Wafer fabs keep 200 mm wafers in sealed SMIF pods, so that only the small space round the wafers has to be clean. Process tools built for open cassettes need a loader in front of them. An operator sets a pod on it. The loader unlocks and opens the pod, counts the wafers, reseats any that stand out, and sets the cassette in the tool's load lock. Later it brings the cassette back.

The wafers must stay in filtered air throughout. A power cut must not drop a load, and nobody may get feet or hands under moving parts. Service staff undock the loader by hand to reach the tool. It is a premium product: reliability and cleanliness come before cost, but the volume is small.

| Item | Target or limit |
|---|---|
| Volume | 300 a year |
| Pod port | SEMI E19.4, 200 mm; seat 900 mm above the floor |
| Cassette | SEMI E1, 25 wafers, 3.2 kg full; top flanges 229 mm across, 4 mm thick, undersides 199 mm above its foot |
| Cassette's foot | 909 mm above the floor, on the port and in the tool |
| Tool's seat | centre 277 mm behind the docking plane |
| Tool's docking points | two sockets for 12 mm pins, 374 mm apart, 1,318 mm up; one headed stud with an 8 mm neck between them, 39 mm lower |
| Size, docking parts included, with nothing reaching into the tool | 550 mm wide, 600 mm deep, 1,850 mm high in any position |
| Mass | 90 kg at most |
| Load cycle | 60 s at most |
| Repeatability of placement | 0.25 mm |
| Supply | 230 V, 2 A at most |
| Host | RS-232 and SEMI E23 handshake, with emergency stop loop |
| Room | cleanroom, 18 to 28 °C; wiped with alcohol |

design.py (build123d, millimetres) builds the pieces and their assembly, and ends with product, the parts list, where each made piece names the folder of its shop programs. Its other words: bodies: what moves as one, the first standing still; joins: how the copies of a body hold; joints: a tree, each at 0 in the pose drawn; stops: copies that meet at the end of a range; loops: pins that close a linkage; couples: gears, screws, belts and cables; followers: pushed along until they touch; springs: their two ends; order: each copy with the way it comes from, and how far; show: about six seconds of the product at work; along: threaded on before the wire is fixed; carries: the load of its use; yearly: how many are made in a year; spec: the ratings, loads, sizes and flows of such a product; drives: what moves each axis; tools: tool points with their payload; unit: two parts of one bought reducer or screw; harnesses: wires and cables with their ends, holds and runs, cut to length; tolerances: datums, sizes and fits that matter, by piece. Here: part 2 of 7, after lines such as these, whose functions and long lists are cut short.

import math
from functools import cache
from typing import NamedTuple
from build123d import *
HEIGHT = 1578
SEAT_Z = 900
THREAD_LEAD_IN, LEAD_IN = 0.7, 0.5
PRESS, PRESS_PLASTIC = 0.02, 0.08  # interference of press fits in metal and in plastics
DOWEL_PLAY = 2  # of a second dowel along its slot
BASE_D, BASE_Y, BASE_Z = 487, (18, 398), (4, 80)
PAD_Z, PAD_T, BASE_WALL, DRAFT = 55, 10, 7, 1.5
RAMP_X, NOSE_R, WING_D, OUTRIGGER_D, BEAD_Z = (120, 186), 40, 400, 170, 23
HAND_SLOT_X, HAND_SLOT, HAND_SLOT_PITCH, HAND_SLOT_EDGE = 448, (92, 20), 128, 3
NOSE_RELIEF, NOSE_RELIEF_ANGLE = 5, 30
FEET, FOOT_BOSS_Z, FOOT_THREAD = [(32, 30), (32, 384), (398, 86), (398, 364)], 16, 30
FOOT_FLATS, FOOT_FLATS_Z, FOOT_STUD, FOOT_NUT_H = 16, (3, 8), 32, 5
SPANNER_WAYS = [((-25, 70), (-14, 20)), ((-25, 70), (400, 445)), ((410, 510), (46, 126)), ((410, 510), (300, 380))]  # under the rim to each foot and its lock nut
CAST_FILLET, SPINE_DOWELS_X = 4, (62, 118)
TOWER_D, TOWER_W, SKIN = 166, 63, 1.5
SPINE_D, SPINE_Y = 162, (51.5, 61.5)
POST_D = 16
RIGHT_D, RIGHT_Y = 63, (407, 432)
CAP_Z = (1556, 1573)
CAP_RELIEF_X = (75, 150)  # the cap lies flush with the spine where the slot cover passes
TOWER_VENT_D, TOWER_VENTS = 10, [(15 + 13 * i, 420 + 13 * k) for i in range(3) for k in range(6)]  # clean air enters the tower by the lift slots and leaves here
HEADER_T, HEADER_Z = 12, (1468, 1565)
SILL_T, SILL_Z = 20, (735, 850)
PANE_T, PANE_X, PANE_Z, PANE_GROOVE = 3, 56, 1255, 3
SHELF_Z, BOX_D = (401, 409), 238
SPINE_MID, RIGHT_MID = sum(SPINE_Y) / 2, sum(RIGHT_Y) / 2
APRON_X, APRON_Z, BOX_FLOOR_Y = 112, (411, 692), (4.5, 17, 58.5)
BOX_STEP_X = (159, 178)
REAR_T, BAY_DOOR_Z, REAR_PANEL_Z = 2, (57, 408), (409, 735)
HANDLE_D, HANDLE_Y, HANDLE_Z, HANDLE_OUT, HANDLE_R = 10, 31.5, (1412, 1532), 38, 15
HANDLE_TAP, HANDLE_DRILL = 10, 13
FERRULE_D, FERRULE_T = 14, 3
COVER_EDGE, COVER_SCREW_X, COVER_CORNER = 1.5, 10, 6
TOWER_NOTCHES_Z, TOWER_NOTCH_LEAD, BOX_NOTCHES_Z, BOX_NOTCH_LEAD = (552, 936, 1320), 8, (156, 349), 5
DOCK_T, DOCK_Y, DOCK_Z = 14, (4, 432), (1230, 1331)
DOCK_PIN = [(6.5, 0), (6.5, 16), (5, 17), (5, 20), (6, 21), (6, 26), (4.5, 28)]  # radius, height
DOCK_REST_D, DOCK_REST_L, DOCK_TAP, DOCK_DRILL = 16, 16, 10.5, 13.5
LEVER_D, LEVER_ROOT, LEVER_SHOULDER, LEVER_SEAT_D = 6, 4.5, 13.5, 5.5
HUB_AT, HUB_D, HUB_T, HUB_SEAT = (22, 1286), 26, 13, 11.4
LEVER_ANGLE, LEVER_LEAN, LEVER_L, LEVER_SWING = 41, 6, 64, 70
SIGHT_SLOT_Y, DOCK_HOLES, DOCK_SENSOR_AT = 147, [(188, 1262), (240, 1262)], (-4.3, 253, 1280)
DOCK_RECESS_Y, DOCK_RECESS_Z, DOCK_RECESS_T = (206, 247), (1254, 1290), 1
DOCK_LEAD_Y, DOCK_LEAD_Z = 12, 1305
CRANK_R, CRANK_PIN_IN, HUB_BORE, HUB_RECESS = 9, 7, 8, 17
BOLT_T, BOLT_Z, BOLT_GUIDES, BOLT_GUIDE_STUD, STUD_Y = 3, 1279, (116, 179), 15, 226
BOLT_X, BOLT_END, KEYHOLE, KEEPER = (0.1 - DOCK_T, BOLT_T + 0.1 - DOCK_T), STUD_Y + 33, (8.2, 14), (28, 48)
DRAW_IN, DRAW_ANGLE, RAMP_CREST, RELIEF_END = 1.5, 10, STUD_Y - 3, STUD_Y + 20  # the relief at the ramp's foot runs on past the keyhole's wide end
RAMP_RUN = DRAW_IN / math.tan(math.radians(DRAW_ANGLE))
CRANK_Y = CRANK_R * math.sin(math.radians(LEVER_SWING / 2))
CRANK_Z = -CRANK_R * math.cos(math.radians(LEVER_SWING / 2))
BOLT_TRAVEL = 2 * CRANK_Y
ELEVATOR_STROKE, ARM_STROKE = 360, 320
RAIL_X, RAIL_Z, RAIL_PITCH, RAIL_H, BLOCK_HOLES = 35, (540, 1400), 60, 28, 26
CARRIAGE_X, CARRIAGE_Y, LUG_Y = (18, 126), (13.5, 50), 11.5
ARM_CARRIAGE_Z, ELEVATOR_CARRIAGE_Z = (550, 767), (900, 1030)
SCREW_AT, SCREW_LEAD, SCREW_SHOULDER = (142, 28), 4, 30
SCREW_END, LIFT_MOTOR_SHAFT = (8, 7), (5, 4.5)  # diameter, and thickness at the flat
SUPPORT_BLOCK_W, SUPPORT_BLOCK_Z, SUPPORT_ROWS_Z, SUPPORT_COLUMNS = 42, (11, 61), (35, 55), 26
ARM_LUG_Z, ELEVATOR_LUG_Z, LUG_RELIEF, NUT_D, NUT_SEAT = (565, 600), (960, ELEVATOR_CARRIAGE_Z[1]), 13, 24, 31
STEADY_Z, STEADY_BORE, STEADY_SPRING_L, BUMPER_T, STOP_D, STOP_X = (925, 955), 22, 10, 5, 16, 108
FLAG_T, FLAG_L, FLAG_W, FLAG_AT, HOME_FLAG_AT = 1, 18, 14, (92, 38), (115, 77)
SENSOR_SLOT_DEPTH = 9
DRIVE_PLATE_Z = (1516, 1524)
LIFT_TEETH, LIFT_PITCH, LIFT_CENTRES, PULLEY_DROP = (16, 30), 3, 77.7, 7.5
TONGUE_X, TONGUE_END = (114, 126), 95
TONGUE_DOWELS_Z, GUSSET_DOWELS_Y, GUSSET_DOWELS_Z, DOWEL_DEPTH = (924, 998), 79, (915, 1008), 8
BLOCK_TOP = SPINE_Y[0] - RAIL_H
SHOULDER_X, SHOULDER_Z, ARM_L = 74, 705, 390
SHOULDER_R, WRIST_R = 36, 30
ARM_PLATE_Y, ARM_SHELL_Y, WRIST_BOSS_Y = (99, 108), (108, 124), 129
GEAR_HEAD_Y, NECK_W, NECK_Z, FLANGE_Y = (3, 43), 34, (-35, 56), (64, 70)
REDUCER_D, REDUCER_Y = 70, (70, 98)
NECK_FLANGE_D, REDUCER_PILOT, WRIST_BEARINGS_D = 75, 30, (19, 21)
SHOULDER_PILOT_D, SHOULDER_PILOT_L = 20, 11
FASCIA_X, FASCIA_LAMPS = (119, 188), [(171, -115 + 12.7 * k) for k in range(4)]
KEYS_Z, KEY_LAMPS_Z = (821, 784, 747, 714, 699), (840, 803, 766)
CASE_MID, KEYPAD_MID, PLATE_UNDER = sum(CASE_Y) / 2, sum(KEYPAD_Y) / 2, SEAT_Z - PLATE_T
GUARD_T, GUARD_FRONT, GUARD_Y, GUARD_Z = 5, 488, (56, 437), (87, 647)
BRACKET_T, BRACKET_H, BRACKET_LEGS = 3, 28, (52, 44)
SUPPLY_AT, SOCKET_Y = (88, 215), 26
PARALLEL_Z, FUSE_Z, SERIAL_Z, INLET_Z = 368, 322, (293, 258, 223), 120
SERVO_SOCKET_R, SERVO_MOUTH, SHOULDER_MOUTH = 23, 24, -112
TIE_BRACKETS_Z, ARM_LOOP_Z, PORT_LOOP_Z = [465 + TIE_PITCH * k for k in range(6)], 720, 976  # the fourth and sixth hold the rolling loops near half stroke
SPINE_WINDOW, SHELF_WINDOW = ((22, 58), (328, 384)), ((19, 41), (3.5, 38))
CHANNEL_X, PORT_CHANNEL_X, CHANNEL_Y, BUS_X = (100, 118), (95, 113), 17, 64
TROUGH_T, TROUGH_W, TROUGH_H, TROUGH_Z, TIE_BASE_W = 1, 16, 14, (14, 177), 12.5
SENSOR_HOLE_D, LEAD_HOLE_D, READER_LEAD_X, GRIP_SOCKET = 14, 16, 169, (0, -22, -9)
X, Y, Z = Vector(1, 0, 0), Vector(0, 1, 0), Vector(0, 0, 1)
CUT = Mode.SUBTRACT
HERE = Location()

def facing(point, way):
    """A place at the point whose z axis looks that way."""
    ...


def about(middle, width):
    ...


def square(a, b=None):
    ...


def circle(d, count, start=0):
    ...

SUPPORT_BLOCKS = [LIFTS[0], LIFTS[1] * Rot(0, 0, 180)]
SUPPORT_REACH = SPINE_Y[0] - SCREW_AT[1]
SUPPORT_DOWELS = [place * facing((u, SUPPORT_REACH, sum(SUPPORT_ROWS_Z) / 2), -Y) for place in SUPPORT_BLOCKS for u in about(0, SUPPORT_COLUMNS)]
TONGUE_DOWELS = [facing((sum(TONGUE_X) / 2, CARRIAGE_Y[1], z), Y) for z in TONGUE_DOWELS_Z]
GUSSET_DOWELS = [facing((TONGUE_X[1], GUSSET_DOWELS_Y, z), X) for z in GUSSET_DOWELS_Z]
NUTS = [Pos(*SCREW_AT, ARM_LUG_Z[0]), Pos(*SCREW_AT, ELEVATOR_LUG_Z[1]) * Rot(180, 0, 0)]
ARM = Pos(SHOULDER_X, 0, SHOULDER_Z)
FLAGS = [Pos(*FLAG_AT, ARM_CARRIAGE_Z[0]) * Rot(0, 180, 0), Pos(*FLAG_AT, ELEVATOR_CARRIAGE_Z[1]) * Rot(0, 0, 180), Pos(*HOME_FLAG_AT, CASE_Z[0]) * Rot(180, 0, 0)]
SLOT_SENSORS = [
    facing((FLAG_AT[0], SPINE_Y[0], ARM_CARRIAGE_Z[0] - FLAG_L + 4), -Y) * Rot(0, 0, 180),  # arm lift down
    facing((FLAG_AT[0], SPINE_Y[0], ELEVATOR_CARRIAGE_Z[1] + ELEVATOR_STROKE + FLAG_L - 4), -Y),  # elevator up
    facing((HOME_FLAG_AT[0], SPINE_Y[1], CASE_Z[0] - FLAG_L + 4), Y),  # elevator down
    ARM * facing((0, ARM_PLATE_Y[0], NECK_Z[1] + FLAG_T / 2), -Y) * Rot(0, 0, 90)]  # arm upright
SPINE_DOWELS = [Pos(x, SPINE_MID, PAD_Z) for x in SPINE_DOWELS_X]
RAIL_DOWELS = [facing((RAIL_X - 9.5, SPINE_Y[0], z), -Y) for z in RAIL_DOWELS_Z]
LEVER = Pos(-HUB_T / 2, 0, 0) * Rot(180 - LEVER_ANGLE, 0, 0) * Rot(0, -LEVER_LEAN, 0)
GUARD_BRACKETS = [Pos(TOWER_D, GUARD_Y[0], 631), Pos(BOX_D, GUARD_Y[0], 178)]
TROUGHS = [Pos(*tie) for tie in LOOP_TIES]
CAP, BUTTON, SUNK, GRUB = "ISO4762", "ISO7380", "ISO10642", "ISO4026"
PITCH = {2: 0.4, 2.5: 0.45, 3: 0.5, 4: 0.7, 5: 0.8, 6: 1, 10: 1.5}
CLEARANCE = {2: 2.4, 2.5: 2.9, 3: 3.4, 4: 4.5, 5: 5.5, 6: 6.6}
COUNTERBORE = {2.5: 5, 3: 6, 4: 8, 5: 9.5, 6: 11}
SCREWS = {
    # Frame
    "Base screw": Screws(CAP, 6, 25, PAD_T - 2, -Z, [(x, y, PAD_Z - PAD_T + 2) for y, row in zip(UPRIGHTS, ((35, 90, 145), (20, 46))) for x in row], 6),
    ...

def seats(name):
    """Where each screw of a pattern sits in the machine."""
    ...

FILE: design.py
# ---------------------------------------------------------------- connectors of the boards
class Socket(NamedTuple):
    """at: the middle of its pins on the board; nets: from pin 1 on."""

    kind: str
    at: tuple
    turn: float
    nets: list


def servo_nets(axis):
    return [f"{axis}+", "+5V", "GND", "GND", f"{axis}-", "VM", f"{axis}_A", f"{axis}_B", None, f"{axis}_BRAKE"]


def sensor_nets(*outputs):
    return [net for output in outputs for net in ("+24S", "GND", output)]


def motor_nets(name, switch):
    return [f"{name}+", f"{name}-", switch, "GND"]


def encoder_motor_nets(name):
    return [f"{name}+", "GND", f"{name}_A", f"{name}_B", "+3V3", f"{name}-"]


BUS_NETS, LINK_NETS = ["+24V", "VM", "GND", "CANH", "CANL"], ["+24V", "LOOP", "GND", "CANH", "CANL", None]
KEY_NETS, KEY_LAMP_NETS, LAMP_NETS = ([f"{name}{k + 1}" for k in range(len(places))] for name, places in (("BUTTON", KEYS_Z), ("KEY_LAMP", KEY_LAMPS_Z), ("LAMP", FASCIA_LAMPS)))
KEYPAD_NETS, SERIAL_LINES = [*KEY_NETS, *KEY_LAMP_NETS, "GND"], ("HOST", "TAG", "SERVICE")
SOCKETS = {
    "Drive board": {
        "supply": Socket("Mini-Fit", (-42, -54), 0, ["VIN", "GND"]),
        "controller": Socket("XH", (-76, -56), 0, LINK_NETS),
        "arm": Socket("XH", (86, 56), 0, BUS_NETS),
        "port": Socket("XH", (66, 56), 0, BUS_NETS),
        "shoulder": Socket("Micro-Fit", (98, 26), 90, servo_nets("SHOULDER")),
        "elevator": Socket("Micro-Fit", (98, -8), 90, servo_nets("ELEVATOR")),
        "arm lift": Socket("Micro-Fit", (98, -42), 90, servo_nets("LIFT")),
        "lift sensor": Socket("PH", (48, 56), 0, sensor_nets("LIFT_DOWN")),
        "head sensors": Socket("PH", (32, 56), 0, sensor_nets("PORT_UP", "DOCKED")),
        "home sensor": Socket("XH", (2, -58), 0, sensor_nets("PORT_DOWN")),
        "door": Socket("PH", (-100, 36), 90, [*motor_nets("KEY", "LOCKED"), "UNLOCKED", "GND", "POD", "GND"])},
    "Controller board": {
        "drive": Socket("XH", (-52, 37), 0, LINK_NETS),
        "handshake": Socket("PHD", (66, 14), 90, [*(f"{way}{k}" for way in ("OUT", "IN") for k in range(1, 9)), "OUT_COMMON", "GND", "+24S", "+24S", "LOOP", None]),
        "serial": Socket("PH", (-4, -40), 0, [net for line in SERIAL_LINES for net in (f"{line}_RXD", f"{line}_TXD", "GND")])},
    "Port board": {
        "bus": Socket("XH", (-84, 18), 0, BUS_NETS),
        "rear": Socket("PHD side", (-102, 0), -90, [*encoder_motor_nets("REAR"), "REAR_SHUT", "GND", "SEATER_HOME", "GND", *encoder_motor_nets("SEATER"), *sensor_nets("BEAM", "WAFER")]),
        "front": Socket("PHD side", (102, 0), 90, [*encoder_motor_nets("FRONT"), "FRONT_SHUT", "GND", "+24S", "GND", "READER_TXD", "READER_RXD", *LAMP_NETS, "GND", *KEYPAD_NETS]),
        "fan": Socket("XH", (84, 18), 0, ["+24V", "GND", "FAN_PWM", "FAN_TACHO"])},
    "Arm board": {
        "bus": Socket("XH side", (-13, -56), 0, BUS_NETS),
        "wrist": Socket("PH side", (11, -59), 0, [*encoder_motor_nets("WRIST"), "VM", "WRIST_BRAKE"]),
        "gripper": Socket("PH side", (-10, 59), 180, ["GRIP_A+", "GRIP_A-", "GRIP_B+", "GRIP_B-", "RIGHT_JAW", "GND", "LEFT_JAW", "GND", *sensor_nets("CASSETTE")]),
        "sensors": Socket("PH side", (11, 59), 180, sensor_nets("UPRIGHT", "WRIST_HOME"))},
    "Keypad board": {"port": Socket("GH side", (0, 5), 0, KEYPAD_NETS)},
    "Lamp board": {"port": Socket("PH", (-6.5, 0), 90, [*LAMP_NETS, "GND"])},
}


# ---------------------------------------------------------------- features
def plane(axis, level):
    """The sketch plane across an axis. Its coordinates are the other two, in the order x, y, z."""
    return {"x": Plane.YZ.offset(level), "y": Plane.XZ.offset(-level), "z": Plane.XY.offset(level)}[axis]


def pull(axis, span, sketch, mode=Mode.ADD, taper=0):
    """Extrudes a flat sketch along an axis, over a span."""
    way = {"x": X, "y": Y, "z": Z}[axis] * math.copysign(1, span[1] - span[0])
    extrude(plane(axis, span[0]) * sketch, abs(span[1] - span[0]), dir=way, taper=taper, mode=mode)


def outline(*corners):
    """A polygon; a third number rounds that corner."""
    points = [corner[:2] for corner in corners]
    if sum(a[0] * b[1] - a[1] * b[0] for a, b in zip(points, points[1:] + points[:1])) < 0:
        points.reverse()
    with BuildSketch() as shape:
        Polygon(*points, align=None)
        for u, v, radius in (corner for corner in corners if len(corner) == 3 and corner[2]):
            fillet(shape.vertices().sort_by_distance((u, v, 0))[0], radius)
    return shape.sketch


def oblong(us, vs, radius=0):
    return outline((us[0], vs[0], radius), (us[1], vs[0], radius), (us[1], vs[1], radius), (us[0], vs[1], radius))


def discs(d, *centres):
    with BuildSketch() as shape:
        with Locations(*(centres or [(0, 0)])):
            Circle(d / 2)
    return shape.sketch


def slots(length, width, *centres, turn=0):
    with BuildSketch() as shape:
        with Locations(*centres):
            SlotOverall(length, width, rotation=turn)
    return shape.sketch


def flatted(d, across):
    """A shaft's section with one flat, on the side of the first coordinate."""
    with BuildSketch() as shape:
        Circle(d / 2)
        with Locations((across, 0)):
            Rectangle(d, d, mode=CUT)
    return shape.sketch


def two_wheels(r0, r1, centres, turn=0):
    """The outline round two circles, the first at the origin."""
    sine = (r0 - r1) / centres
    cosine = math.sqrt(1 - sine**2)
    a, b = (r0 * sine, r0 * cosine), (centres + r1 * sine, r1 * cosine)
    with BuildSketch() as shape:
        with BuildLine():
            ThreePointArc(a, (-r0, 0), (a[0], -a[1]))
            Line((a[0], -a[1]), (b[0], -b[1]))
            ThreePointArc((b[0], -b[1]), (centres + r1, 0), b)
            Line(b, a)
        make_face()
    return shape.sketch.rotate(Axis.Z, turn)


def folded(t, *path, radius=None):
    """The section of a bent sheet: the path runs along one face, and the metal lies to its left."""
    inner = radius or t
    points = [Vector(*point) for point in path]
    ways = [(b - a).normalized() for a, b in zip(points, points[1:])]
    near, far = [], []
    for point, before, after in zip(points, ways[:1] + ways, ways + ways[-1:]):
        turn = before.cross(after).Z
        other = point + Z.cross(before + after) * (t / (1 + before.dot(after)))
        radii = (0, 0) if abs(turn) < 1e-9 else (inner + t, inner) if turn > 0 else (inner, inner + t)
        near.append((point.X, point.Y, radii[0]))
        far.append((other.X, other.Y, radii[1]))
    return outline(*near, *reversed(far))


def block(xs, ys, zs, mode=Mode.ADD):
    pull("z", zs, oblong(xs, ys), mode)


def turned(*profile, mode=Mode.ADD):
    """Revolves a profile of (radius, z) about the z axis."""
    revolve(Plane.XZ * outline(*profile), Axis.Z, mode=mode)


@cache
def cutter(*profile):
    with BuildPart() as tool:
        turned((0, profile[0][1]), *profile, (0, profile[-1][1]))
    return tool.part


def bore(place, d, depth, lead_in=LEAD_IN):
    """A fitted bore with its lead-in."""
    add(place * cutter((d / 2 + lead_in, 0), (d / 2, -lead_in), (d / 2, -depth)), mode=CUT)


def drill(name, profile, origin):
    add([origin.inverse() * seat * cutter(*profile) for seat in seats(name)], mode=CUT)


def clearance_holes(*names, origin=HERE):
    """Clearance holes of screw patterns, with their counterbores or countersinks, in a piece that stands at origin."""
    for name in names:
        row = SCREWS[name]
        r = CLEARANCE[row.d] / 2
        if row.kind == SUNK:
            mouth = [(1.12 * row.d, 0), (r, r - 1.12 * row.d)]
        elif row.sink:
            mouth = [(COUNTERBORE[row.d] / 2, row.sink), (COUNTERBORE[row.d] / 2, 0), (r, 0)]
        else:
            mouth = [(r, 0)]
        drill(name, [*mouth, (r, -row.grip)], origin)


def tapped_holes(*names, origin=HERE, through=0):
    """Tapped holes of screw patterns: through a wall, or blind, with the tap 1.5 pitches past the screw and the drill 2 more."""
    for name in names:
        row = SCREWS[name]
        r, pitch = row.d / 2, PITCH[row.d]
        end = row.grip + through if through else row.length + math.ceil(3 * pitch) / 2
        core = [] if through else [(r - pitch / 2, -end), (r - pitch / 2, -end - math.ceil(4 * pitch) / 2)]
        drill(name, [(r, -row.grip), (r, -end), *core], origin)


# ---------------------------------------------------------------- base and frame
def cast_pocket(xs, ys, floor):
    """A drafted room between the ribs under the base."""
    with BuildPart() as pocket:
        pull("z", (BASE_Z[0], floor), oblong(xs, ys, 9), taper=DRAFT)
        fillet(pocket.faces().sort_by(Axis.Z)[-1].edges(), CAST_FILLET)
    return pocket.part


def base_body():
    low, top = BASE_Z
    lean = (top - low) * math.tan(math.radians(DRAFT))
    with BuildPart() as body:
        # Ramp and round nose, drafted from the rim
        pull("y", BASE_Y, outline((RAMP_X[0], low), (BASE_D + 1, low), (BASE_D + 1 - lean, top, NOSE_R), (RAMP_X[1], top, 12)))
        pull("x", (0, BASE_D + 2), outline((BASE_Y[0], low), (BASE_Y[1], low), (BASE_Y[1] - lean, top), (BASE_Y[0] + lean, top)), Mode.INTERSECT)
        flanks = body.faces().sort_by(Axis.Y)
        fillet([edge for face in (flanks[0], flanks[-1]) for edge in face.edges() if edge.center().Z > low + 1], 10)
        # Rear pad with the outrigger under the tower and the wing under the guard
        outrigger = [(OUTRIGGER_D, 0, 5), (OUTRIGGER_D, BASE_Y[0], CAST_FILLET), (WING_D + 10, BASE_Y[0] + 12)]
        wing = [(WING_D + 10, BASE_Y[1] - 0.5), (WING_D, BASE_Y[1], CAST_FILLET), (WING_D, RIGHT_Y[1] + 2, 10)]
        pull("z", (low, PAD_Z), outline((-2, 0, 5), *outrigger, *wing, (-2, RIGHT_Y[1] + 2, 5)), taper=DRAFT)
        pull("z", (low, BEAD_Z), oblong((5, OUTRIGGER_D - 6), (-3, 12), 4), taper=DRAFT)
        # Coves along the bead and the wing
        for xs, y, z, out in (((9, OUTRIGGER_D - 10), 0, BEAD_Z, -1), ((RAMP_X[1], WING_D - 2), BASE_Y[1], PAD_Z, 1)):
            y -= out * lean * (z - low) / (top - low)
            pull("x", xs, outline((y + 2.4 * out, z), (y, z, 2.2), (y - 0.2 * out, z + 3), (y - out, z + 3), (y - out, z - 1), (y + 2.4 * out, z - 1)))
    return body.part


def base_hollow():
    """The rooms of the underside, between staggered ribs and round the feet's bosses"""
    roof, eaves, front = BASE_Z[1] - BASE_WALL, PAD_Z - BASE_WALL, BASE_D - BASE_WALL
    rooms = [((6, OUTRIGGER_D - 8), ys, PAD_Z - PAD_T) for ys in ((8, 140), (146, 285), (291, 428))]
    rooms += [((OUTRIGGER_D - 2, 305), ys, roof) for ys in ((27, 175), (181, 245), (251, 389))]
    rooms += [((311, 425), ys, roof) for ys in ((27, 140), (146, 285), (291, 389))]
    rooms += [((OUTRIGGER_D - 2, WING_D - 8), (395, 426), eaves), ((431, front), (27, 389), roof)]
    with BuildPart() as hollow:
        add([cast_pocket(*room) for room in rooms])
        pull("y", (0, RIGHT_Y[1]), outline((0, 0), (front + 1, 0), (front - 1, roof, NOSE_R - BASE_WALL), (RAMP_X[1] + 3, roof, 6), (OUTRIGGER_D - 3, eaves), (0, eaves)), Mode.INTERSECT)
        for x, y in FEET:
            floor = PAD_Z - PAD_T if x < RAMP_X[0] else roof
            add(Pos(x, y) * cutter((9, FOOT_BOSS_Z), (11, floor, CAST_FILLET), (16, floor), (16, floor + 2)), mode=CUT)
    return hollow.part


def make_base():
    low, top = BASE_Z
    with BuildPart() as base:
        add(base_body())
        add(base_hollow(), mode=CUT)
        for y in about(CASE_MID, HAND_SLOT_PITCH):
            pull("z", (PAD_Z - 5, top), slots(*HAND_SLOT, (HAND_SLOT_X, y), turn=90), CUT)
            pull("z", (top - HAND_SLOT_EDGE, top), slots(*HAND_SLOT, (HAND_SLOT_X, y), turn=90), CUT, -45)
        rise = 2 * NOSE_RELIEF / math.tan(math.radians(NOSE_RELIEF_ANGLE))
        pull("y", BASE_Y, outline((BASE_D - NOSE_RELIEF, low), (BASE_D + NOSE_RELIEF, low), (BASE_D + NOSE_RELIEF, low + rise)), CUT)
        for d, depth in ((10, FOOT_THREAD), (10 - PITCH[10], FOOT_THREAD + 4)):
            pull("z", (FOOT_BOSS_Z, FOOT_BOSS_Z + depth), discs(d, *FEET), CUT)
        for way in SPANNER_WAYS:
            block(*way, (low, FOOT_BOSS_Z), CUT)
        # A hole and a slot take the spine's dowels
        bore(SPINE_DOWELS[0], 5, PAD_T, 0.3)
        pull("z", (PAD_Z - PAD_T, PAD_Z), slots(5 + DOWEL_PLAY, 5, (SPINE_DOWELS_X[1], SPINE_MID)), CUT)
        clearance_holes("Base screw")
        tapped_holes("Mount screw")
    return base.part


def make_levelling_foot():
    pad, root = FOOT_FLATS_Z
    with BuildPart() as foot:
        turned((0, 0), (16, 0), (16, pad, 2), (5, pad), (5, root + FOOT_STUD), (0, root + FOOT_STUD))
        pull("z", FOOT_FLATS_Z, hexagon(FOOT_FLATS))
    return foot.part


def pane_groove(ys):
    pull("y", ys, oblong((PANE_X - 0.1, PANE_X + PANE_T + 0.1), (PANE_Z - 1.5, HEIGHT + 5), 1.5), CUT)


def make_spine():
    with BuildPart() as spine:
        block((0, SPINE_D), SPINE_Y, (PAD_Z, CAP_Z[1]))
        # Rebates of sill and header, relieved in their corners
        block((0, SILL_T), SPINE_Y, SILL_Z, CUT)
        block((0, HEADER_T), SPINE_Y, (HEADER_Z[0], HEIGHT), CUT)
        pull("y", SPINE_Y, discs(10, (SILL_T - 3, SILL_Z[0] + 3), (SILL_T - 3, SILL_Z[1] - 3), (HEADER_T - 3, HEADER_Z[0] + 3)), CUT)
        # Ways of the shoulder's neck and of the elevator's tongue, each with its cable, and the window into the bay
        (x0, x1), z0, z1, foot = about(SHOULDER_X, NECK_W + 4), SHOULDER_Z + NECK_Z[0] - 5, SHOULDER_Z + NECK_Z[1] + ARM_STROKE + 5, ARM_CARRIAGE_Z[0] - 16
        pull("y", SPINE_Y, outline((x0, foot, 6), (2 * BUS_X - x0, foot, 6), (2 * BUS_X - x0, z0, 6), (x1, z0, 6), (x1, z1, 6), (x0, z1, 6)), CUT)
        (x0, x1), z0, z1 = TONGUE_X, SEAT_Z - 4, ELEVATOR_CARRIAGE_Z[1] + ELEVATOR_STROKE + 4
        pull("y", SPINE_Y, outline((x0 - 10, z0, 5), (x1 + 2, z0, 5), (x1 + 2, z1, 5), (x0 - 2, z1, 5), (x0 - 2, z1 - 30, 5), (x0 - 10, z1 - 40, 5)), CUT)
        pull("y", SPINE_Y, oblong(*SPINE_WINDOW, 8), CUT)
        pane_groove((SPINE_Y[1] - PANE_GROOVE, SPINE_Y[1]))
        for dowel in RAIL_DOWELS + SUPPORT_DOWELS:
            bore(dowel, 4, 10, 0.3)
        for dowel in SPINE_DOWELS:
            bore(dowel * Rot(180, 0, 0), 5, 11, 0.3)
        clearance_holes("Post screw", "Cap screw", "Shelf screw", "Drive plate screw", "Steady screw", "Support block screw", "Supply screw")
        tapped_holes("Base screw", "Sill screw", "Header screw", "Dock bar screw", "Bay door screw", "Rear panel screw")
        tapped_holes("Rail screw", "Stop screw", "Connector panel screw", "Bay left screw", "Apron left screw", "Slot sensor screw", "Mount screw", through=10)
        tapped_holes("Earth screw", through=10)  # these threads and the lugs' seats are masked from the anodising
    return spine.part


def make_rear_post():
    with BuildPart() as post:
        block((0, POST_D), (SKIN, SPINE_Y[0]), (PAD_Z, CAP_Z[0]))
        pull("x", (0, POST_D), discs(SENSOR_HOLE_D, (DOCK_LEAD_Y, DOCK_LEAD_Z)), CUT)  # the dock sensor's lead
        pull("x", (0, POST_D), discs(TOWER_VENT_D, *TOWER_VENTS), CUT)
        tapped_holes("Post screw", "Tower cover screw", "Box cover screw", "Tie bracket screw", "Mount screw")
    return post.part


def make_right_post():
    with BuildPart() as post:
        block((0, RIGHT_D), RIGHT_Y, (PAD_Z, HEADER_Z[1]))
        block((0, SILL_T), RIGHT_Y, SILL_Z, CUT)
        block((0, HEADER_T), RIGHT_Y, HEADER_Z, CUT)
        pane_groove((RIGHT_Y[0], RIGHT_Y[0] + PANE_GROOVE))
        tapped_holes("Base screw", "Sill screw", "Header screw", "Dock bar screw", "Top bar screw", "Bay door screw", "Rear panel screw", "Bay right screw", "Apron right screw", "Guard right screw", "Mount screw")
    return post.part


def open_counterbores(name):
    """Opens the counterbores over the spine to the bar's end."""
    row = SCREWS[name]
    pull("x", (0, row.sink), slots(10 + COUNTERBORE[row.d], COUNTERBORE[row.d], *[(y - 5, z) for _, y, z in row.seats if y == SPINE_MID]), CUT)


def make_sill():
    with BuildPart() as sill:
        block((0, SILL_T), (SPINE_Y[0] + 0.5, RIGHT_Y[1]), (SILL_Z[0], SILL_Z[1] - 0.2))
        clearance_holes("Sill screw", "Beam screw")
        open_counterbores("Sill screw")
        tapped_holes("Mount screw")
    return sill.part


def make_header():
    with BuildPart() as header:
        block((0, HEADER_T), (SPINE_Y[0], RIGHT_Y[1]), HEADER_Z)
        clearance_holes("Header screw")
        open_counterbores("Header screw")
        tapped_holes("Top bar screw")
    return header.part


def make_top_bar():
    with BuildPart() as bar:
        pull("y", (TOWER_W, RIGHT_Y[1]), outline((0, HEADER_Z[1]), (RIGHT_D, HEADER_Z[1]), (RIGHT_D, HEIGHT, 3), (0, HEIGHT)))
        clearance_holes("Top bar screw")
    return bar.part


def make_tower_cap():
    x0, x1 = CAP_RELIEF_X
    relief = [(x1, TOWER_W), (x1 - 10, SPINE_Y[1], 9), (x0 + 10, SPINE_Y[1], 9), (x0, TOWER_W)]
    with BuildPart() as cap:
        pull("z", (CAP_Z[1], HEIGHT), outline((0, -0.5), (TOWER_D + 1, -0.5, 4), (TOWER_D + 1, TOWER_W, 4), *relief, (0, TOWER_W)))
        block((0, SPINE_D), (SKIN, SPINE_Y[0]), CAP_Z)
        tapped_holes("Cap screw", "Tower cover screw")
    return cap.part


def make_fixed_pane():
    with BuildPart() as pane:
        block((PANE_X, PANE_X + PANE_T), (SPINE_Y[1] - PANE_GROOVE + 0.3, RIGHT_Y[0] + PANE_GROOVE - 0.3), (PANE_Z, HEADER_Z[1]))
    return pane.part


# ---------------------------------------------------------------- docking latch
def make_dock_bar():
    with BuildPart() as bar:
        block((-DOCK_T, 0), DOCK_Y, DOCK_Z)
        # Bed of the bolt, and room for the head of the tool's stud
        bed = outline((0, 1265.5), (BOLT_END + 5, 1265.5, 4), (BOLT_END + 5, 1292.5, 4), (38, 1292.5, 4), (38, 1281), (0, 1281))
        pull("x", (-DOCK_T, BOLT_T + 0.2 - DOCK_T), bed, CUT)
        pull("x", (-DOCK_T, -3), discs(16, (STUD_Y, BOLT_Z)), CUT)
        # Pocket of the sensor whose face the shot bolt covers, and the way of its lead to the tower
        x, y, z = DOCK_SENSOR_AT
        pull("x", (-DOCK_T, x), oblong((y - 8, y + 9), about(z, 22), 3.5), CUT)
        pull("x", (-DOCK_T, x - 1), folded(4, (y + 3, z), (y + 3, DOCK_LEAD_Z + 2), (DOCK_LEAD_Y + 3, DOCK_LEAD_Z + 2), radius=10), CUT)
        pull("x", (-DOCK_T, 0), slots(18, 9, (DOCK_LEAD_Y + 3, DOCK_LEAD_Z)), CUT)
        pull("x", (-DOCK_T, 0), discs(6, HUB_AT), CUT)
        pull("x", (-DOCK_T, 0), discs(5, *[(y, BOLT_Z) for y in BOLT_GUIDES]), CUT)
        pull("x", (-DOCK_T, 0), slots(20, 6, (SIGHT_SLOT_Y, BOLT_Z)), CUT)
        pull("x", (-DOCK_T, 0), discs(4.5, *DOCK_HOLES), CUT)
        pull("x", (-DOCK_RECESS_T, 0), oblong(DOCK_RECESS_Y, DOCK_RECESS_Z, 3.5), CUT)
        clearance_holes("Dock bar screw", "Dock pin screw", "Dock sensor screw")
        tapped_holes("Keeper screw")
    return bar.part


def make_flat_sensor():
    with BuildPart() as sensor:
        pull("z", (0, 6), oblong((-4, 6), about(0, 18), 0.5))
        pull("z", (0, 6), discs(3, (0, -6), (0, 6)), CUT)
    return sensor.part


def tapped_stud(*profile):
    """A turned piece with an M6 hole in its foot."""
    turned((3, 0), *profile, (0, profile[-1][1]), (0, DOCK_DRILL), (2.5, DOCK_DRILL - 1.5), (2.5, DOCK_TAP), (3, DOCK_TAP))


def make_dock_pin():
    with BuildPart() as pin:
        tapped_stud(*DOCK_PIN)
    return pin.part


def make_dock_rest():
    with BuildPart() as rest:
        tapped_stud((DOCK_REST_D / 2, 0), (DOCK_REST_D / 2, DOCK_REST_L - 1), (DOCK_REST_D / 2 - 1, DOCK_REST_L))
    return rest.part


def dock_bolt_blank():
    span, pin_y = BOLT_X, HUB_AT[0] + CRANK_Y
    with BuildPart() as bolt:
        pull("x", span, outline((17, 1266, 2), (BOLT_END, 1266, 4), (BOLT_END, 1292, 4), (52, 1292, 4), (52, 1280.5, 2), (17, 1280.5, 2)))
        pull("x", span, slots(16, 4.2, (pin_y, 1282), turn=90), CUT)
        pull("x", span, slots(6 + BOLT_TRAVEL, 6.2, *[(y + BOLT_TRAVEL / 2, BOLT_Z) for y in BOLT_GUIDES]), CUT)
        pull("x", span, slots(KEYHOLE[0] + BOLT_TRAVEL, KEYHOLE[0], (STUD_Y + BOLT_TRAVEL / 2, BOLT_Z)), CUT)
        pull("x", span, discs(KEYHOLE[1], (STUD_Y + BOLT_TRAVEL, BOLT_Z)), CUT)
    return bolt.part


def make_dock_bolt():
    """Slides across the tool's stud and holds it by the narrow end of a keyhole; a ramp under the stud's head draws the loader home"""
    face, foot = BOLT_X[1], RAMP_CREST + RAMP_RUN
    with BuildPart() as bolt:
        add(dock_bolt_blank())
        pull("z", about(BOLT_Z, 30), outline((face, RAMP_CREST), (face - DRAW_IN, foot), (face - DRAW_IN, RELIEF_END), (face, RELIEF_END)), CUT)
    return bolt.part


def make_bolt_keeper():
    """Bridges the bolt's bed round the stud, and takes its pull into the bar"""
    span = (-DOCK_T - BOLT_T, -DOCK_T)
    with BuildPart() as keeper:
        pull("x", span, oblong(about(STUD_Y, KEEPER[0]), about(BOLT_Z, KEEPER[1]), 4))
        pull("x", span, discs(KEYHOLE[1] + 1, (STUD_Y, BOLT_Z)), CUT)
        clearance_holes("Keeper screw")
    return keeper.part


def make_lever_hub():
    with BuildPart() as hub:
        pull("x", (0, -HUB_T), discs(HUB_D))
        chamfer(hub.edges().filter_by(GeomType.CIRCLE), LEAD_IN)
        pull("x", (0, -HUB_T), discs(HUB_BORE), CUT)
        pull("x", (-HUB_SEAT, -HUB_T), discs(HUB_RECESS), CUT)
        pull("x", (0, -CRANK_PIN_IN - 2), discs(4 - PRESS, (CRANK_Y, CRANK_Z)), CUT)
        add(LEVER * cutter((LEVER_SEAT_D / 2, HUB_D / 2 + 1), (LEVER_SEAT_D / 2, 0)), mode=CUT)
    return hub.part


def make_dock_lever():
    with BuildPart() as lever:
        pull("z", (LEVER_SHOULDER, LEVER_L), discs(LEVER_D))
        pull("z", (LEVER_ROOT, LEVER_SHOULDER), discs(LEVER_SEAT_D + PRESS))
        ends = lever.edges().filter_by(GeomType.CIRCLE).sort_by(Axis.Z)
        chamfer([ends[0], ends[-1]], THREAD_LEAD_IN)
    return lever.part


def make_shoulder_screw(d, length, thread, head, stud=9):
    with BuildPart() as screw:
        turned((0, -stud), (thread / 2, -stud), (thread / 2, 0), (d / 2 - 0.02, 0), (d / 2 - 0.02, length), (head / 2, length), (head / 2, length + 4.5, 0.5), (0, length + 4.5))
        hexagon_socket(d / 2, length + 4.5, 2.5)
    return screw.part


# ---------------------------------------------------------------- covers and guard
def clinch_holes(bracket):
    """Holes for the two M4 clinch nuts behind a guard bracket."""
    x, y, z = bracket.position
    pull("x", (x - SKIN, x), discs(5.4, *[(y + seat[1], z) for seat in SCREWS["Guard bracket screw"].seats]), CUT)


def rear_notches(levels, lead_in):
    """Opens the screw holes to the cover's rear edge, so that it slides off under its loosened screws."""
    for z in levels:
        low, top = about(z, CLEARANCE[4])
        pull("y", (0, SKIN), outline((COVER_EDGE, top), (COVER_SCREW_X, top), (COVER_SCREW_X, low), (COVER_EDGE + lead_in, low), (COVER_EDGE, low - lead_in)), CUT)


def make_tower_cover():
    with BuildPart() as cover:
        pull("z", (SHELF_Z[1], CAP_Z[1] - 0.3), folded(SKIN, (COVER_EDGE, 0), (TOWER_D, 0), (TOWER_D, TOWER_W + 0.2), (TOWER_D - 14, TOWER_W + 0.2), radius=2.5))
        chamfer(cover.edges().group_by(Axis.X)[0].sort_by(Axis.Z)[0], COVER_CORNER)
        clearance_holes("Tower cover screw", "Handle screw")
        rear_notches(TOWER_NOTCHES_Z, TOWER_NOTCH_LEAD)
        clinch_holes(GUARD_BRACKETS[0])
    return cover.part


def make_handle():
    half, out = (HANDLE_Z[1] - HANDLE_Z[0]) / 2, HANDLE_OUT - FERRULE_T
    with BuildPart() as handle:
        with BuildLine(Plane.XZ):
            FilletPolyline((0, -half), (out, -half), (out, half), (0, half), radius=HANDLE_R)
        with BuildSketch(Plane.YZ):
            with Locations((0, -half)):
                Circle(HANDLE_D / 2)
        sweep()
        for d, depth in ((5, HANDLE_TAP), (5 - PITCH[5], HANDLE_DRILL)):
            pull("x", (0, depth), discs(d, (0, -half), (0, half)), CUT)
    return handle.part


def make_ring(outside, bore, length):
    with BuildPart() as ring:
        pull("z", (0, length), discs(outside))
        pull("z", (0, length), discs(bore), CUT)
    return ring.part


def make_handle_ferrule():
    return make_ring(FERRULE_D, CLEARANCE[5], FERRULE_T)

def make_box_cover():
    with BuildPart() as cover:
        pull("y", (0, SKIN), outline((COVER_EDGE, PAD_Z + 2), (BOX_STEP_X[0], PAD_Z + 2, 3), (BOX_STEP_X[1], BASE_Z[1] + 1, 3), (BOX_D, BASE_Z[1] + 1), (BOX_D, SHELF_Z[0]), (COVER_EDGE, SHELF_Z[0])))
        chamfer(cover.edges().group_by(Axis.X)[0].sort_by(Axis.Z)[-1], COVER_CORNER)
        clearance_holes("Box cover screw")
        rear_notches(BOX_NOTCHES_Z, BOX_NOTCH_LEAD)
    return cover.part


def d_shell(length, grow=0):
    """Section of a D-sub shell (IEC 60807), its long side upright."""
    half, wide = length / 2 + grow, 4 + grow
    return outline((-wide, -half, 2), (wide, 1.4 - half, 2), (wide, half - 1.4, 2), (-wide, half, 2))


def make_connector_panel():
    wall = (BOX_D - SKIN, BOX_D)
    with BuildPart() as panel:
        pull("z", (BASE_Z[1] + 1, SHELF_Z[0]), folded(SKIN, (BOX_D - 16, SKIN), (BOX_D, SKIN), (BOX_D, TOWER_W), (142, TOWER_W)))
        for z, length in ((PARALLEL_Z, 39), *[(z, 17) for z in SERIAL_Z]):
            pull("x", wall, Pos(SOCKET_Y, z) * d_shell(length, 0.5), CUT)
            pull("x", wall, discs(3.2, *[(SOCKET_Y, v) for v in about(z, length + 8)]), CUT)
        pull("x", wall, discs(12.7, (SOCKET_Y, FUSE_Z)), CUT)
        pull("x", wall, oblong(about(SOCKET_Y, IEC_INLET_SWITCH_CUT_W), about(INLET_Z, IEC_INLET_SWITCH_CUT_H), 1), CUT)  # IEC 60320 C14 inlet with switch and fuse
        clearance_holes("Connector panel screw")
        clinch_holes(GUARD_BRACKETS[1])
    return panel.part


def make_box_floor():
    """Shuts the mains compartment where it overhangs the base; welded to the earthed connector panel"""
    (x0, x1), (y0, y1, y2), level = BOX_STEP_X, BOX_FLOOR_Y, BASE_Z[1] + 1
    with BuildPart() as floor:
        pull("y", (y0, y1), folded(SKIN, (x0, PAD_Z + 2), (x1, level), (BOX_D - SKIN, level)))
        block((x1 + 6, BOX_D - SKIN), (y0, y2), (level, level + SKIN))
    return floor.part


def make_apron():
    """Shuts the arm's well up to the raised deck, so that the clean air can't fall back to the fan"""
    with BuildPart() as apron:
        pull("z", APRON_Z, folded(SKIN, (APRON_X - 17, SPINE_Y[1]), (APRON_X, SPINE_Y[1]), (APRON_X, RIGHT_Y[0]), (RIGHT_D - 15, RIGHT_Y[0])))
        clearance_holes("Apron left screw", "Apron right screw")
    return apron.part


def rear_sheet(zs, screws):
    pull("x", (-REAR_T, 0), oblong((SPINE_Y[0] - 3, RIGHT_Y[1] - 2), zs, 2))
    clearance_holes(screws)


def make_rear_panel():
    with BuildPart() as panel:
        rear_sheet(REAR_PANEL_Z, "Rear panel screw")
    return panel.part


def make_bay_door():
    with BuildPart() as door:
        rear_sheet(BAY_DOOR_Z, "Bay door screw")
        pull("x", (-REAR_T, 0), slots(40, 4, *[(y, z) for y in range(135, 340, 20) for z in (100, 365)], turn=90), CUT)  # vents
    return door.part


def make_guard():
    with BuildPart() as guard:
        pull("z", GUARD_Z, folded(GUARD_T, (TOWER_D + 2, GUARD_Y[0]), (GUARD_FRONT, GUARD_Y[0]), (GUARD_FRONT, GUARD_Y[1]), (5, GUARD_Y[1])))
        pull("y", (GUARD_Y[0], GUARD_Y[0] + GUARD_T), oblong((0, BOX_D + 6), (0, 424), 6), CUT)  # round the lower box
        pull("x", (455, GUARD_FRONT), oblong((379, 460), (606, 700), 4), CUT)  # under the keypad
        clearance_holes("Guard left screw", "Guard right screw")
    return guard.part


def make_guard_bracket():
    with BuildPart() as bracket:
        pull("z", about(0, BRACKET_H), folded(BRACKET_T, (BRACKET_LEGS[0], 0), (0, 0), (0, -BRACKET_LEGS[1])))
        clearance_holes("Guard bracket screw", origin=GUARD_BRACKETS[0])
        tapped_holes("Guard left screw", origin=GUARD_BRACKETS[0], through=BRACKET_T)
    return bracket.part


# ---------------------------------------------------------------- lifts
def rail_section(play=0):
    side = [(7.5, -2 * play), (7.5, 6.75), (5.5, 8.7), (5.5, 10.2), (7.5, 12), (7.5, 15 + play)]
    return outline(*[(u + play, v) for u, v in side], *[(-u - play, v) for u, v in reversed(side)])


def make_lift_rail():
    length = RAIL_Z[1] - RAIL_Z[0]
    with BuildPart() as rail:
        pull("y", about(0, length), rail_section())
        with Locations((0, 0, 15)):
            with GridLocations(1, RAIL_PITCH, 1, length // RAIL_PITCH + 1):
                CounterBoreHole(2.25, 3.75, 5.3)
    return rail.part


def grease_nipple(point, way):
    add(facing(point, way) * cutter((2.8, 0), (2.8, 2), (1.5, 2.5), (1.5, 3.5), (2.2, 4.5), (1.5, 6)))


def make_rail_block():
    with BuildPart() as carriage:
        block(about(0, 34), about(0, 39.4), (4.3, RAIL_H))
        block(about(0, 33), about(0, 56.4), (4.3, RAIL_H - 1.2))  # ball returns
        block(about(0, 32), about(0, 61.4), (4.8, RAIL_H - 1.7))  # wipers
        grease_nipple((0, 30.7, 22), Y)
        pull("y", about(0, 62), rail_section(0.05), CUT)
        pull("z", (RAIL_H - 5, RAIL_H), discs(4, *square(BLOCK_HOLES)), CUT)
    return carriage.part


def drive_seats(zs):
    """Seat of a motor that slides to tension its belt, and room for the tools at a screw support's lock nut and screws."""
    motor = (SCREW_AT[0] - LIFT_CENTRES, SCREW_AT[1])
    pull("z", zs, discs(30, SCREW_AT), CUT)
    pull("z", zs, slots(26, 22.2, motor), CUT)
    pull("z", zs, slots(7, CLEARANCE[3], *[(motor[0] + u, motor[1] + v) for u, v in square(31)]), CUT)
    pull("z", zs, discs(COUNTERBORE[4], *[(SCREW_AT[0] + u, SCREW_AT[1] + v) for u, v, _ in SCREWS["Support screw"].seats]), CUT)


def make_support_block():
    """Takes the FK10 support's pilot and the lift's thrust; a hole and a slot take the spine's dowels."""
    (u0, u1), half, middle = about(0, SUPPORT_COLUMNS), SUPPORT_BLOCK_W / 2, sum(SUPPORT_ROWS_Z) / 2
    with BuildPart() as support:
        pull("z", SUPPORT_BLOCK_Z, outline((-half, -half, 3), (half, -half, 3), (half, SUPPORT_REACH), (-half, SUPPORT_REACH)))
        bore(facing((0, 0, SUPPORT_BLOCK_Z[0]), -Z), SCREW_SUPPORT_FIXED_PILOT, SCREW_SUPPORT_FIXED_SEAT + 1)
        pull("z", SUPPORT_BLOCK_Z, discs(20), CUT)
        bore(facing((u0, SUPPORT_REACH, middle), Y), 4, DOWEL_DEPTH, 0.3)
        pull("y", (SUPPORT_REACH - DOWEL_DEPTH, SUPPORT_REACH), slots(4 + DOWEL_PLAY, 4, (u1, middle)), CUT)
        tapped_holes("Support screw", "Support block screw", origin=SUPPORT_BLOCKS[0])
    return support.part


def make_shelf():
    with BuildPart() as shelf:
        pull("z", SHELF_Z, outline((POST_D + 0.2, 0), (BOX_D, 0, 3), (BOX_D, TOWER_W, 3), (SPINE_D + 4, TOWER_W), (SPINE_D + 4, SPINE_Y[0], 3.5), (POST_D + 0.2, SPINE_Y[0])))
        drive_seats(SHELF_Z)
        pull("z", SHELF_Z, oblong(*SHELF_WINDOW, 5), CUT)
        tapped_holes("Shelf screw")
        tapped_holes("Panel clip screw", through=8)
    return shelf.part


def make_drive_plate():
    with BuildPart() as plate:
        block((POST_D + 1, SPINE_D + 1), (4, SPINE_Y[0]), DRIVE_PLATE_Z)
        drive_seats(DRIVE_PLATE_Z)
        tapped_holes("Drive plate screw")
    return plate.part


def make_screw_steady():
    """One bore holds the floating bearings of both ball screws."""
    with BuildPart() as steady:
        pull("z", STEADY_Z, outline((128, 14, 6), (157, 14, 6), (157, SPINE_Y[0]), (128, SPINE_Y[0])))
        for z, way in zip(STEADY_Z, (-Z, Z)):
            bore(facing((*SCREW_AT, z), way), STEADY_BORE, STEADY_Z[1] - STEADY_Z[0])
        tapped_holes("Steady screw")
    return steady.part


def make_bumper():
    with BuildPart() as bumper:
        turned((8, -2.9), (11, -2.9), (11, 0), (12, 0), (12, BUMPER_T), (8, BUMPER_T))
    return bumper.part


def carriage_body(zs, lug, nut):
    """A block stepped over the rail's carriages, with a lug for the ball nut. The corners beside the lug are relieved."""
    x0, x1 = CARRIAGE_X
    block((x0 - 1, x1), CARRIAGE_Y, zs)
    block((x1, SCREW_AT[0] + 17), (LUG_Y, CARRIAGE_Y[1]), lug)
    pull("y", CARRIAGE_Y, discs(LUG_RELIEF, *[(x1, z) for z in (lug[0] - LUG_RELIEF / 2, lug[1] + LUG_RELIEF / 2) if z < zs[1]]), CUT)
    block((0, RAIL_X + 18), (BLOCK_TOP, CARRIAGE_Y[1]), zs, CUT)
    bore(nut * Rot(180, 0, 0), NUT_D, NUT_SEAT)
    pull("z", lug, discs(14, SCREW_AT), CUT)
    tapped_holes("Ball nut screw", "Flag screw", "Mount screw", "Trough screw")


def make_elevator_carriage():
    with BuildPart() as carriage:
        carriage_body(ELEVATOR_CARRIAGE_Z, ELEVATOR_LUG_Z, NUTS[1])
        pull("y", CARRIAGE_Y, oblong((66, PORT_CHANNEL_X[1]), (ELEVATOR_CARRIAGE_Z[0] + 20, PORT_LOOP_Z - 8), 7), CUT)  # the cable's way
        block(PORT_CHANNEL_X, (CARRIAGE_Y[0], CHANNEL_Y), (PORT_LOOP_Z - 20, ELEVATOR_CARRIAGE_Z[1]), CUT)
        for dowel in TONGUE_DOWELS:
            bore(dowel, 5, 10, 0.3)
        clearance_holes("Elevator carriage screw", "Tongue screw")
    return carriage.part


def make_arm_carriage():
    with BuildPart() as carriage:
        carriage_body(ARM_CARRIAGE_Z, ARM_LUG_Z, NUTS[0])
        # Bed of the shoulder motor and its plug, and the cable's channel
        (x0, x1), (z0, z1, z2) = about(SHOULDER_X, 43), (SHOULDER_Z + z for z in (-136, -52, 37))
        bed = [(x0, z0), (CHANNEL_X[1] - 4, z0), (CHANNEL_X[1] - 4, z1), (x1, z1), (x1, z2), (x0, z2)]
        pull("y", (CARRIAGE_Y[0], GEAR_HEAD_Y[1]), outline(*[(*corner, 6.5) for corner in bed]), CUT)
        block(CHANNEL_X, (CARRIAGE_Y[0], CHANNEL_Y), ARM_CARRIAGE_Z, CUT)
        pull("y", CARRIAGE_Y, discs(SHOULDER_PILOT_D + 1, (SHOULDER_X, SHOULDER_Z)), CUT)
        clearance_holes("Arm carriage screw", "Neck screw")
        tapped_holes("Shoulder motor screw", through=7)
    return carriage.part


def make_tongue():
    with BuildPart() as tongue:
        block(TONGUE_X, (CARRIAGE_Y[1], TONGUE_END), (SEAT_Z + 1, ELEVATOR_CARRIAGE_Z[1]))
        # A hole and a slot take the carriage's dowels; the gusset's are reamed with the port plate set flush to the door
        bore(TONGUE_DOWELS[0] * Rot(180, 0, 0), 5, DOWEL_DEPTH, 0.3)
        pull("y", (CARRIAGE_Y[1], CARRIAGE_Y[1] + DOWEL_DEPTH), slots(5 + DOWEL_PLAY, 5, (sum(TONGUE_X) / 2, TONGUE_DOWELS_Z[1]), turn=90), CUT)
        for dowel in GUSSET_DOWELS:
            bore(dowel * Pos(0, 0, TONGUE_X[0] - TONGUE_X[1]) * Rot(180, 0, 0), 5, TONGUE_X[1] - TONGUE_X[0], 0.3)
        tapped_holes("Tongue screw", "Shield post screw")
        tapped_holes("Gusset screw", "Post foot screw", through=12)
    return tongue.part


def make_loop_trough():
    """Rides on a carriage; the cable's loop rolls onto it, and so neither rubs nor leans over"""
    with BuildPart() as trough:
        pull("z", TROUGH_Z, folded(TROUGH_T, (TROUGH_W / 2, -TROUGH_H), (TROUGH_W / 2, 0), (-TROUGH_W / 2, 0)))
        tips = trough.edges().group_by(Axis.X)[0] + trough.edges().group_by(Axis.Y)[0]
        fillet(tips.filter_by(Axis.Z, reverse=True), 4)
        clearance_holes("Trough screw", origin=TROUGHS[0])
    return trough.part


def make_lift_flag():
    with BuildPart() as flag:
        pull("y", about(0, FLAG_W), folded(FLAG_T, (-FLAG_T / 2, FLAG_L), (-FLAG_T / 2, 0), (16, 0)))
        clearance_holes("Flag screw", origin=FLAGS[0])
    return flag.part


def make_slot_sensor():
    """A flag passes between its two posts along y; the lead leaves toward +y."""
    with BuildPart() as sensor:
        pull("z", (0, 2.5), outline((-6.7, -9, 2.5), (6.7, -9, 2.5), (6.7, 3), (-6.7, 3)))
        block(about(0, 13.4), about(0, 6), (0, 12))
        block(about(0, 6), about(0, 6), (12 - SENSOR_SLOT_DEPTH, 12), CUT)
        clearance_holes("Slot sensor screw", origin=SLOT_SENSORS[0])
    return sensor.part


def make_steady_spring():
    """A crest-to-crest wave spring, as fitted: it preloads both floating bearings"""
    rows, waves = 4, 3
    with BuildPart() as spring:
        pull("z", about(0, STEADY_SPRING_L), discs(STEADY_BORE - 0.4))
        pull("z", about(0, STEADY_SPRING_L), discs(18), CUT)
        for row in range(rows):
            for wave in range(waves):
                with BuildSketch(Plane.YZ.rotated((0, 0, 360 / waves * (wave + row / 2)))) as gap:
                    with Locations((0, (STEADY_SPRING_L - 1) / rows * (row - (rows - 1) / 2))):
                        Ellipse(7, 1.2)
                extrude(gap.sketch, STEADY_BORE, mode=CUT)
    return spring.part


def make_ball_screw(thread):
    end = SCREW_SHOULDER + thread
    with BuildPart() as screw:
        pull("z", (-22, -7), flatted(*SCREW_END))
        turned((0, -7), (5, -7), (5, SCREW_SHOULDER), (6, SCREW_SHOULDER), (6, end), (4, end), (4, end + 9.5), (3.5, end + 10), (0, end + 10))
    return screw.part


def make_ball_nut():
    with BuildPart() as nut:
        pull("z", (-10, 0), discs(40))
        block(about(0, 30), about(0, 40), (-10, 0), Mode.INTERSECT)
        pull("z", (0, 30), discs(NUT_D))
        grease_nipple((15, 0, -5), X)
        pull("z", (-10, 30), discs(12.1), CUT)
        pull("z", (-10, 0), discs(4.5, *circle(32, 4, 45), *circle(32, 2, 90)), CUT)
    return nut.part


def make_lock_nut():
    with BuildPart() as nut:
        pull("z", (0, 5), oblong(about(0, 16), about(0, 16), 3))
        pull("z", (0, 5), discs(10), CUT)
    return nut.part


def servo_can(start):
    """Motor, brake and encoder of a 60 W servo, along z."""
    steps = [(0, 0), (19, 0), (19, 62), (18, 62), (18, 63), (19, 63), (19, 88), (16, 88), (16, 102), (0, 102)]
    with BuildPart() as can:
        turned(*[(r, start + z) for r, z in steps])
    return can.part


def servo_socket():
    """Takes a Micro-Fit 2 x 5 plug; its mouth is at z = 0."""
    with BuildPart() as socket:
        block(about(0, 10), about(0, 18), (-14, 0))
        block(about(0, 7.2), about(0, 16.2), (-6.2, 0), CUT)
    return socket.part


def make_lift_motor():
    with BuildPart() as motor:
        pull("z", (0, 8), oblong(about(0, 40), about(0, 40), 4))
        add([servo_can(8), Pos(-SERVO_SOCKET_R, 0, SERVO_MOUTH) * servo_socket()])
        pull("z", (-2, 0), discs(22))
        pull("z", (-2, 20), discs(5.1), CUT)
        pull("z", (0, 6), discs(3, *square(31)), CUT)
    return motor.part


def make_motor_shaft(d, across, length, flat, inside=15):
    """A motor's shaft along +z from the front face, with a flat at its end."""
    with BuildPart() as shaft:
        pull("z", (-inside, length - flat), discs(d))
        pull("z", (length - flat, length), flatted(d, across))
    return shaft.part


def tip_radius(teeth, pitch):
    return teeth * pitch / (2 * math.pi) - 0.4


def make_lift_pulley(teeth, shaft, hub):
    tip = tip_radius(teeth, LIFT_PITCH)
    with BuildPart() as pulley:
        pull("z", (8.7, 19), discs(2 * tip))
        pull("z", (8.7, 19), discs(1.9, *circle(2 * tip - 0.6, teeth)), CUT)
        pull("z", (0, 7.5), discs(hub))
        for zs in ((7.5, 8.7), (19, 20.2)):
            pull("z", zs, discs(round(2 * tip + 4)))
        pull("z", (0, 20.2), flatted(*shaft), CUT)
        pull("x", (0, hub), discs(3, (0, 3.75)), CUT)
    return pulley.part


def make_belt(teeth, pitch, centres, width, back):
    """A toothed belt round two pulleys, drawn without its teeth"""
    r0, r1 = (tip_radius(count, pitch) for count in teeth)
    with BuildPart() as belt:
        pull("z", about(0, width), two_wheels(r0 + back, r1 + back, centres))
        pull("z", about(0, width), two_wheels(r0, r1, centres), CUT)
    return belt.part


# ---------------------------------------------------------------- arm
def make_shoulder_motor():
    with BuildPart() as motor:
        pull("y", GEAR_HEAD_Y, oblong(about(0, 40), (-28, 20), 2))
        add(Pos(0, sum(GEAR_HEAD_Y) / 2, 0) * Rot(180, 0, 0) * servo_can(28))
        add(Pos(SERVO_SOCKET_R, sum(GEAR_HEAD_Y) / 2, SHOULDER_MOUTH) * servo_socket())
        pull("y", (GEAR_HEAD_Y[1], GEAR_HEAD_Y[1] + SHOULDER_PILOT_L), discs(SHOULDER_PILOT_D - 0.02))
        pull("y", (GEAR_HEAD_Y[1] - 15, GEAR_HEAD_Y[1] + SHOULDER_PILOT_L), discs(8.1), CUT)
        clearance_holes("Shoulder motor screw", origin=ARM)
    return motor.part


def make_shoulder_neck():
    with BuildPart() as neck:
        pull("y", (CARRIAGE_Y[1], FLANGE_Y[1]), oblong(about(0, NECK_W), NECK_Z, 5))
        pull("y", FLANGE_Y, discs(NECK_FLANGE_D))
        fillet([edge for edge in neck.edges().filter_by(Axis.Y) if 1 < edge.center().Z < NECK_FLANGE_D / 2], 7)
        # The pilots of motor and reducer are bored in line
        bore(facing((0, CARRIAGE_Y[1], 0), -Y), SHOULDER_PILOT_D, FLANGE_Y[1] - CARRIAGE_Y[1])
        bore(facing((0, FLANGE_Y[1], 0), Y), REDUCER_PILOT, 2.5)
        tapped_holes("Neck screw", "Reducer screw", "Shoulder flag screw", origin=ARM)
    return neck.part


def make_shoulder_flag():
    """Stands on the neck; the arm's sensor finds it when the arm is upright"""
    side = [(13, SPINE_Y[1] + 1, 1), (13, FLANGE_Y[1], 1), (4, FLANGE_Y[1] + 4, 2), (4, ARM_PLATE_Y[0] - 6.5, 1)]
    with BuildPart() as flag:
        pull("z", (NECK_Z[1], NECK_Z[1] + FLAG_T), outline(*side, *[(-x, y, r) for x, y, r in reversed(side)]))
        clearance_holes("Shoulder flag screw", origin=ARM)
    return flag.part


def make_reducer_housing():
    with BuildPart() as housing:
        pull("y", REDUCER_Y, discs(REDUCER_D))
        pull("y", (REDUCER_Y[0] - 2, REDUCER_Y[0]), discs(29.96))
        pull("y", (88, REDUCER_Y[1]), discs(52.1), CUT)
        pull("y", (REDUCER_Y[0] - 2, REDUCER_Y[1]), discs(20.1), CUT)
        clearance_holes("Reducer screw", origin=ARM)
    return housing.part


def make_reducer_output():
    with BuildPart() as output:
        pull("y", (88.1, ARM_PLATE_Y[0]), discs(52))
        pull("y", (89.5, ARM_PLATE_Y[0]), discs(5, *circle(34, 6)), CUT)
    return output.part


def make_wave_generator():
    with BuildPart() as hub:
        pull("y", (REDUCER_Y[0], 88), discs(20))
        pull("y", (REDUCER_Y[0], 88), flatted(8, 7), CUT)
    return hub.part


def arm_outline():
    return two_wheels(SHOULDER_R, WRIST_R, ARM_L, turn=90)
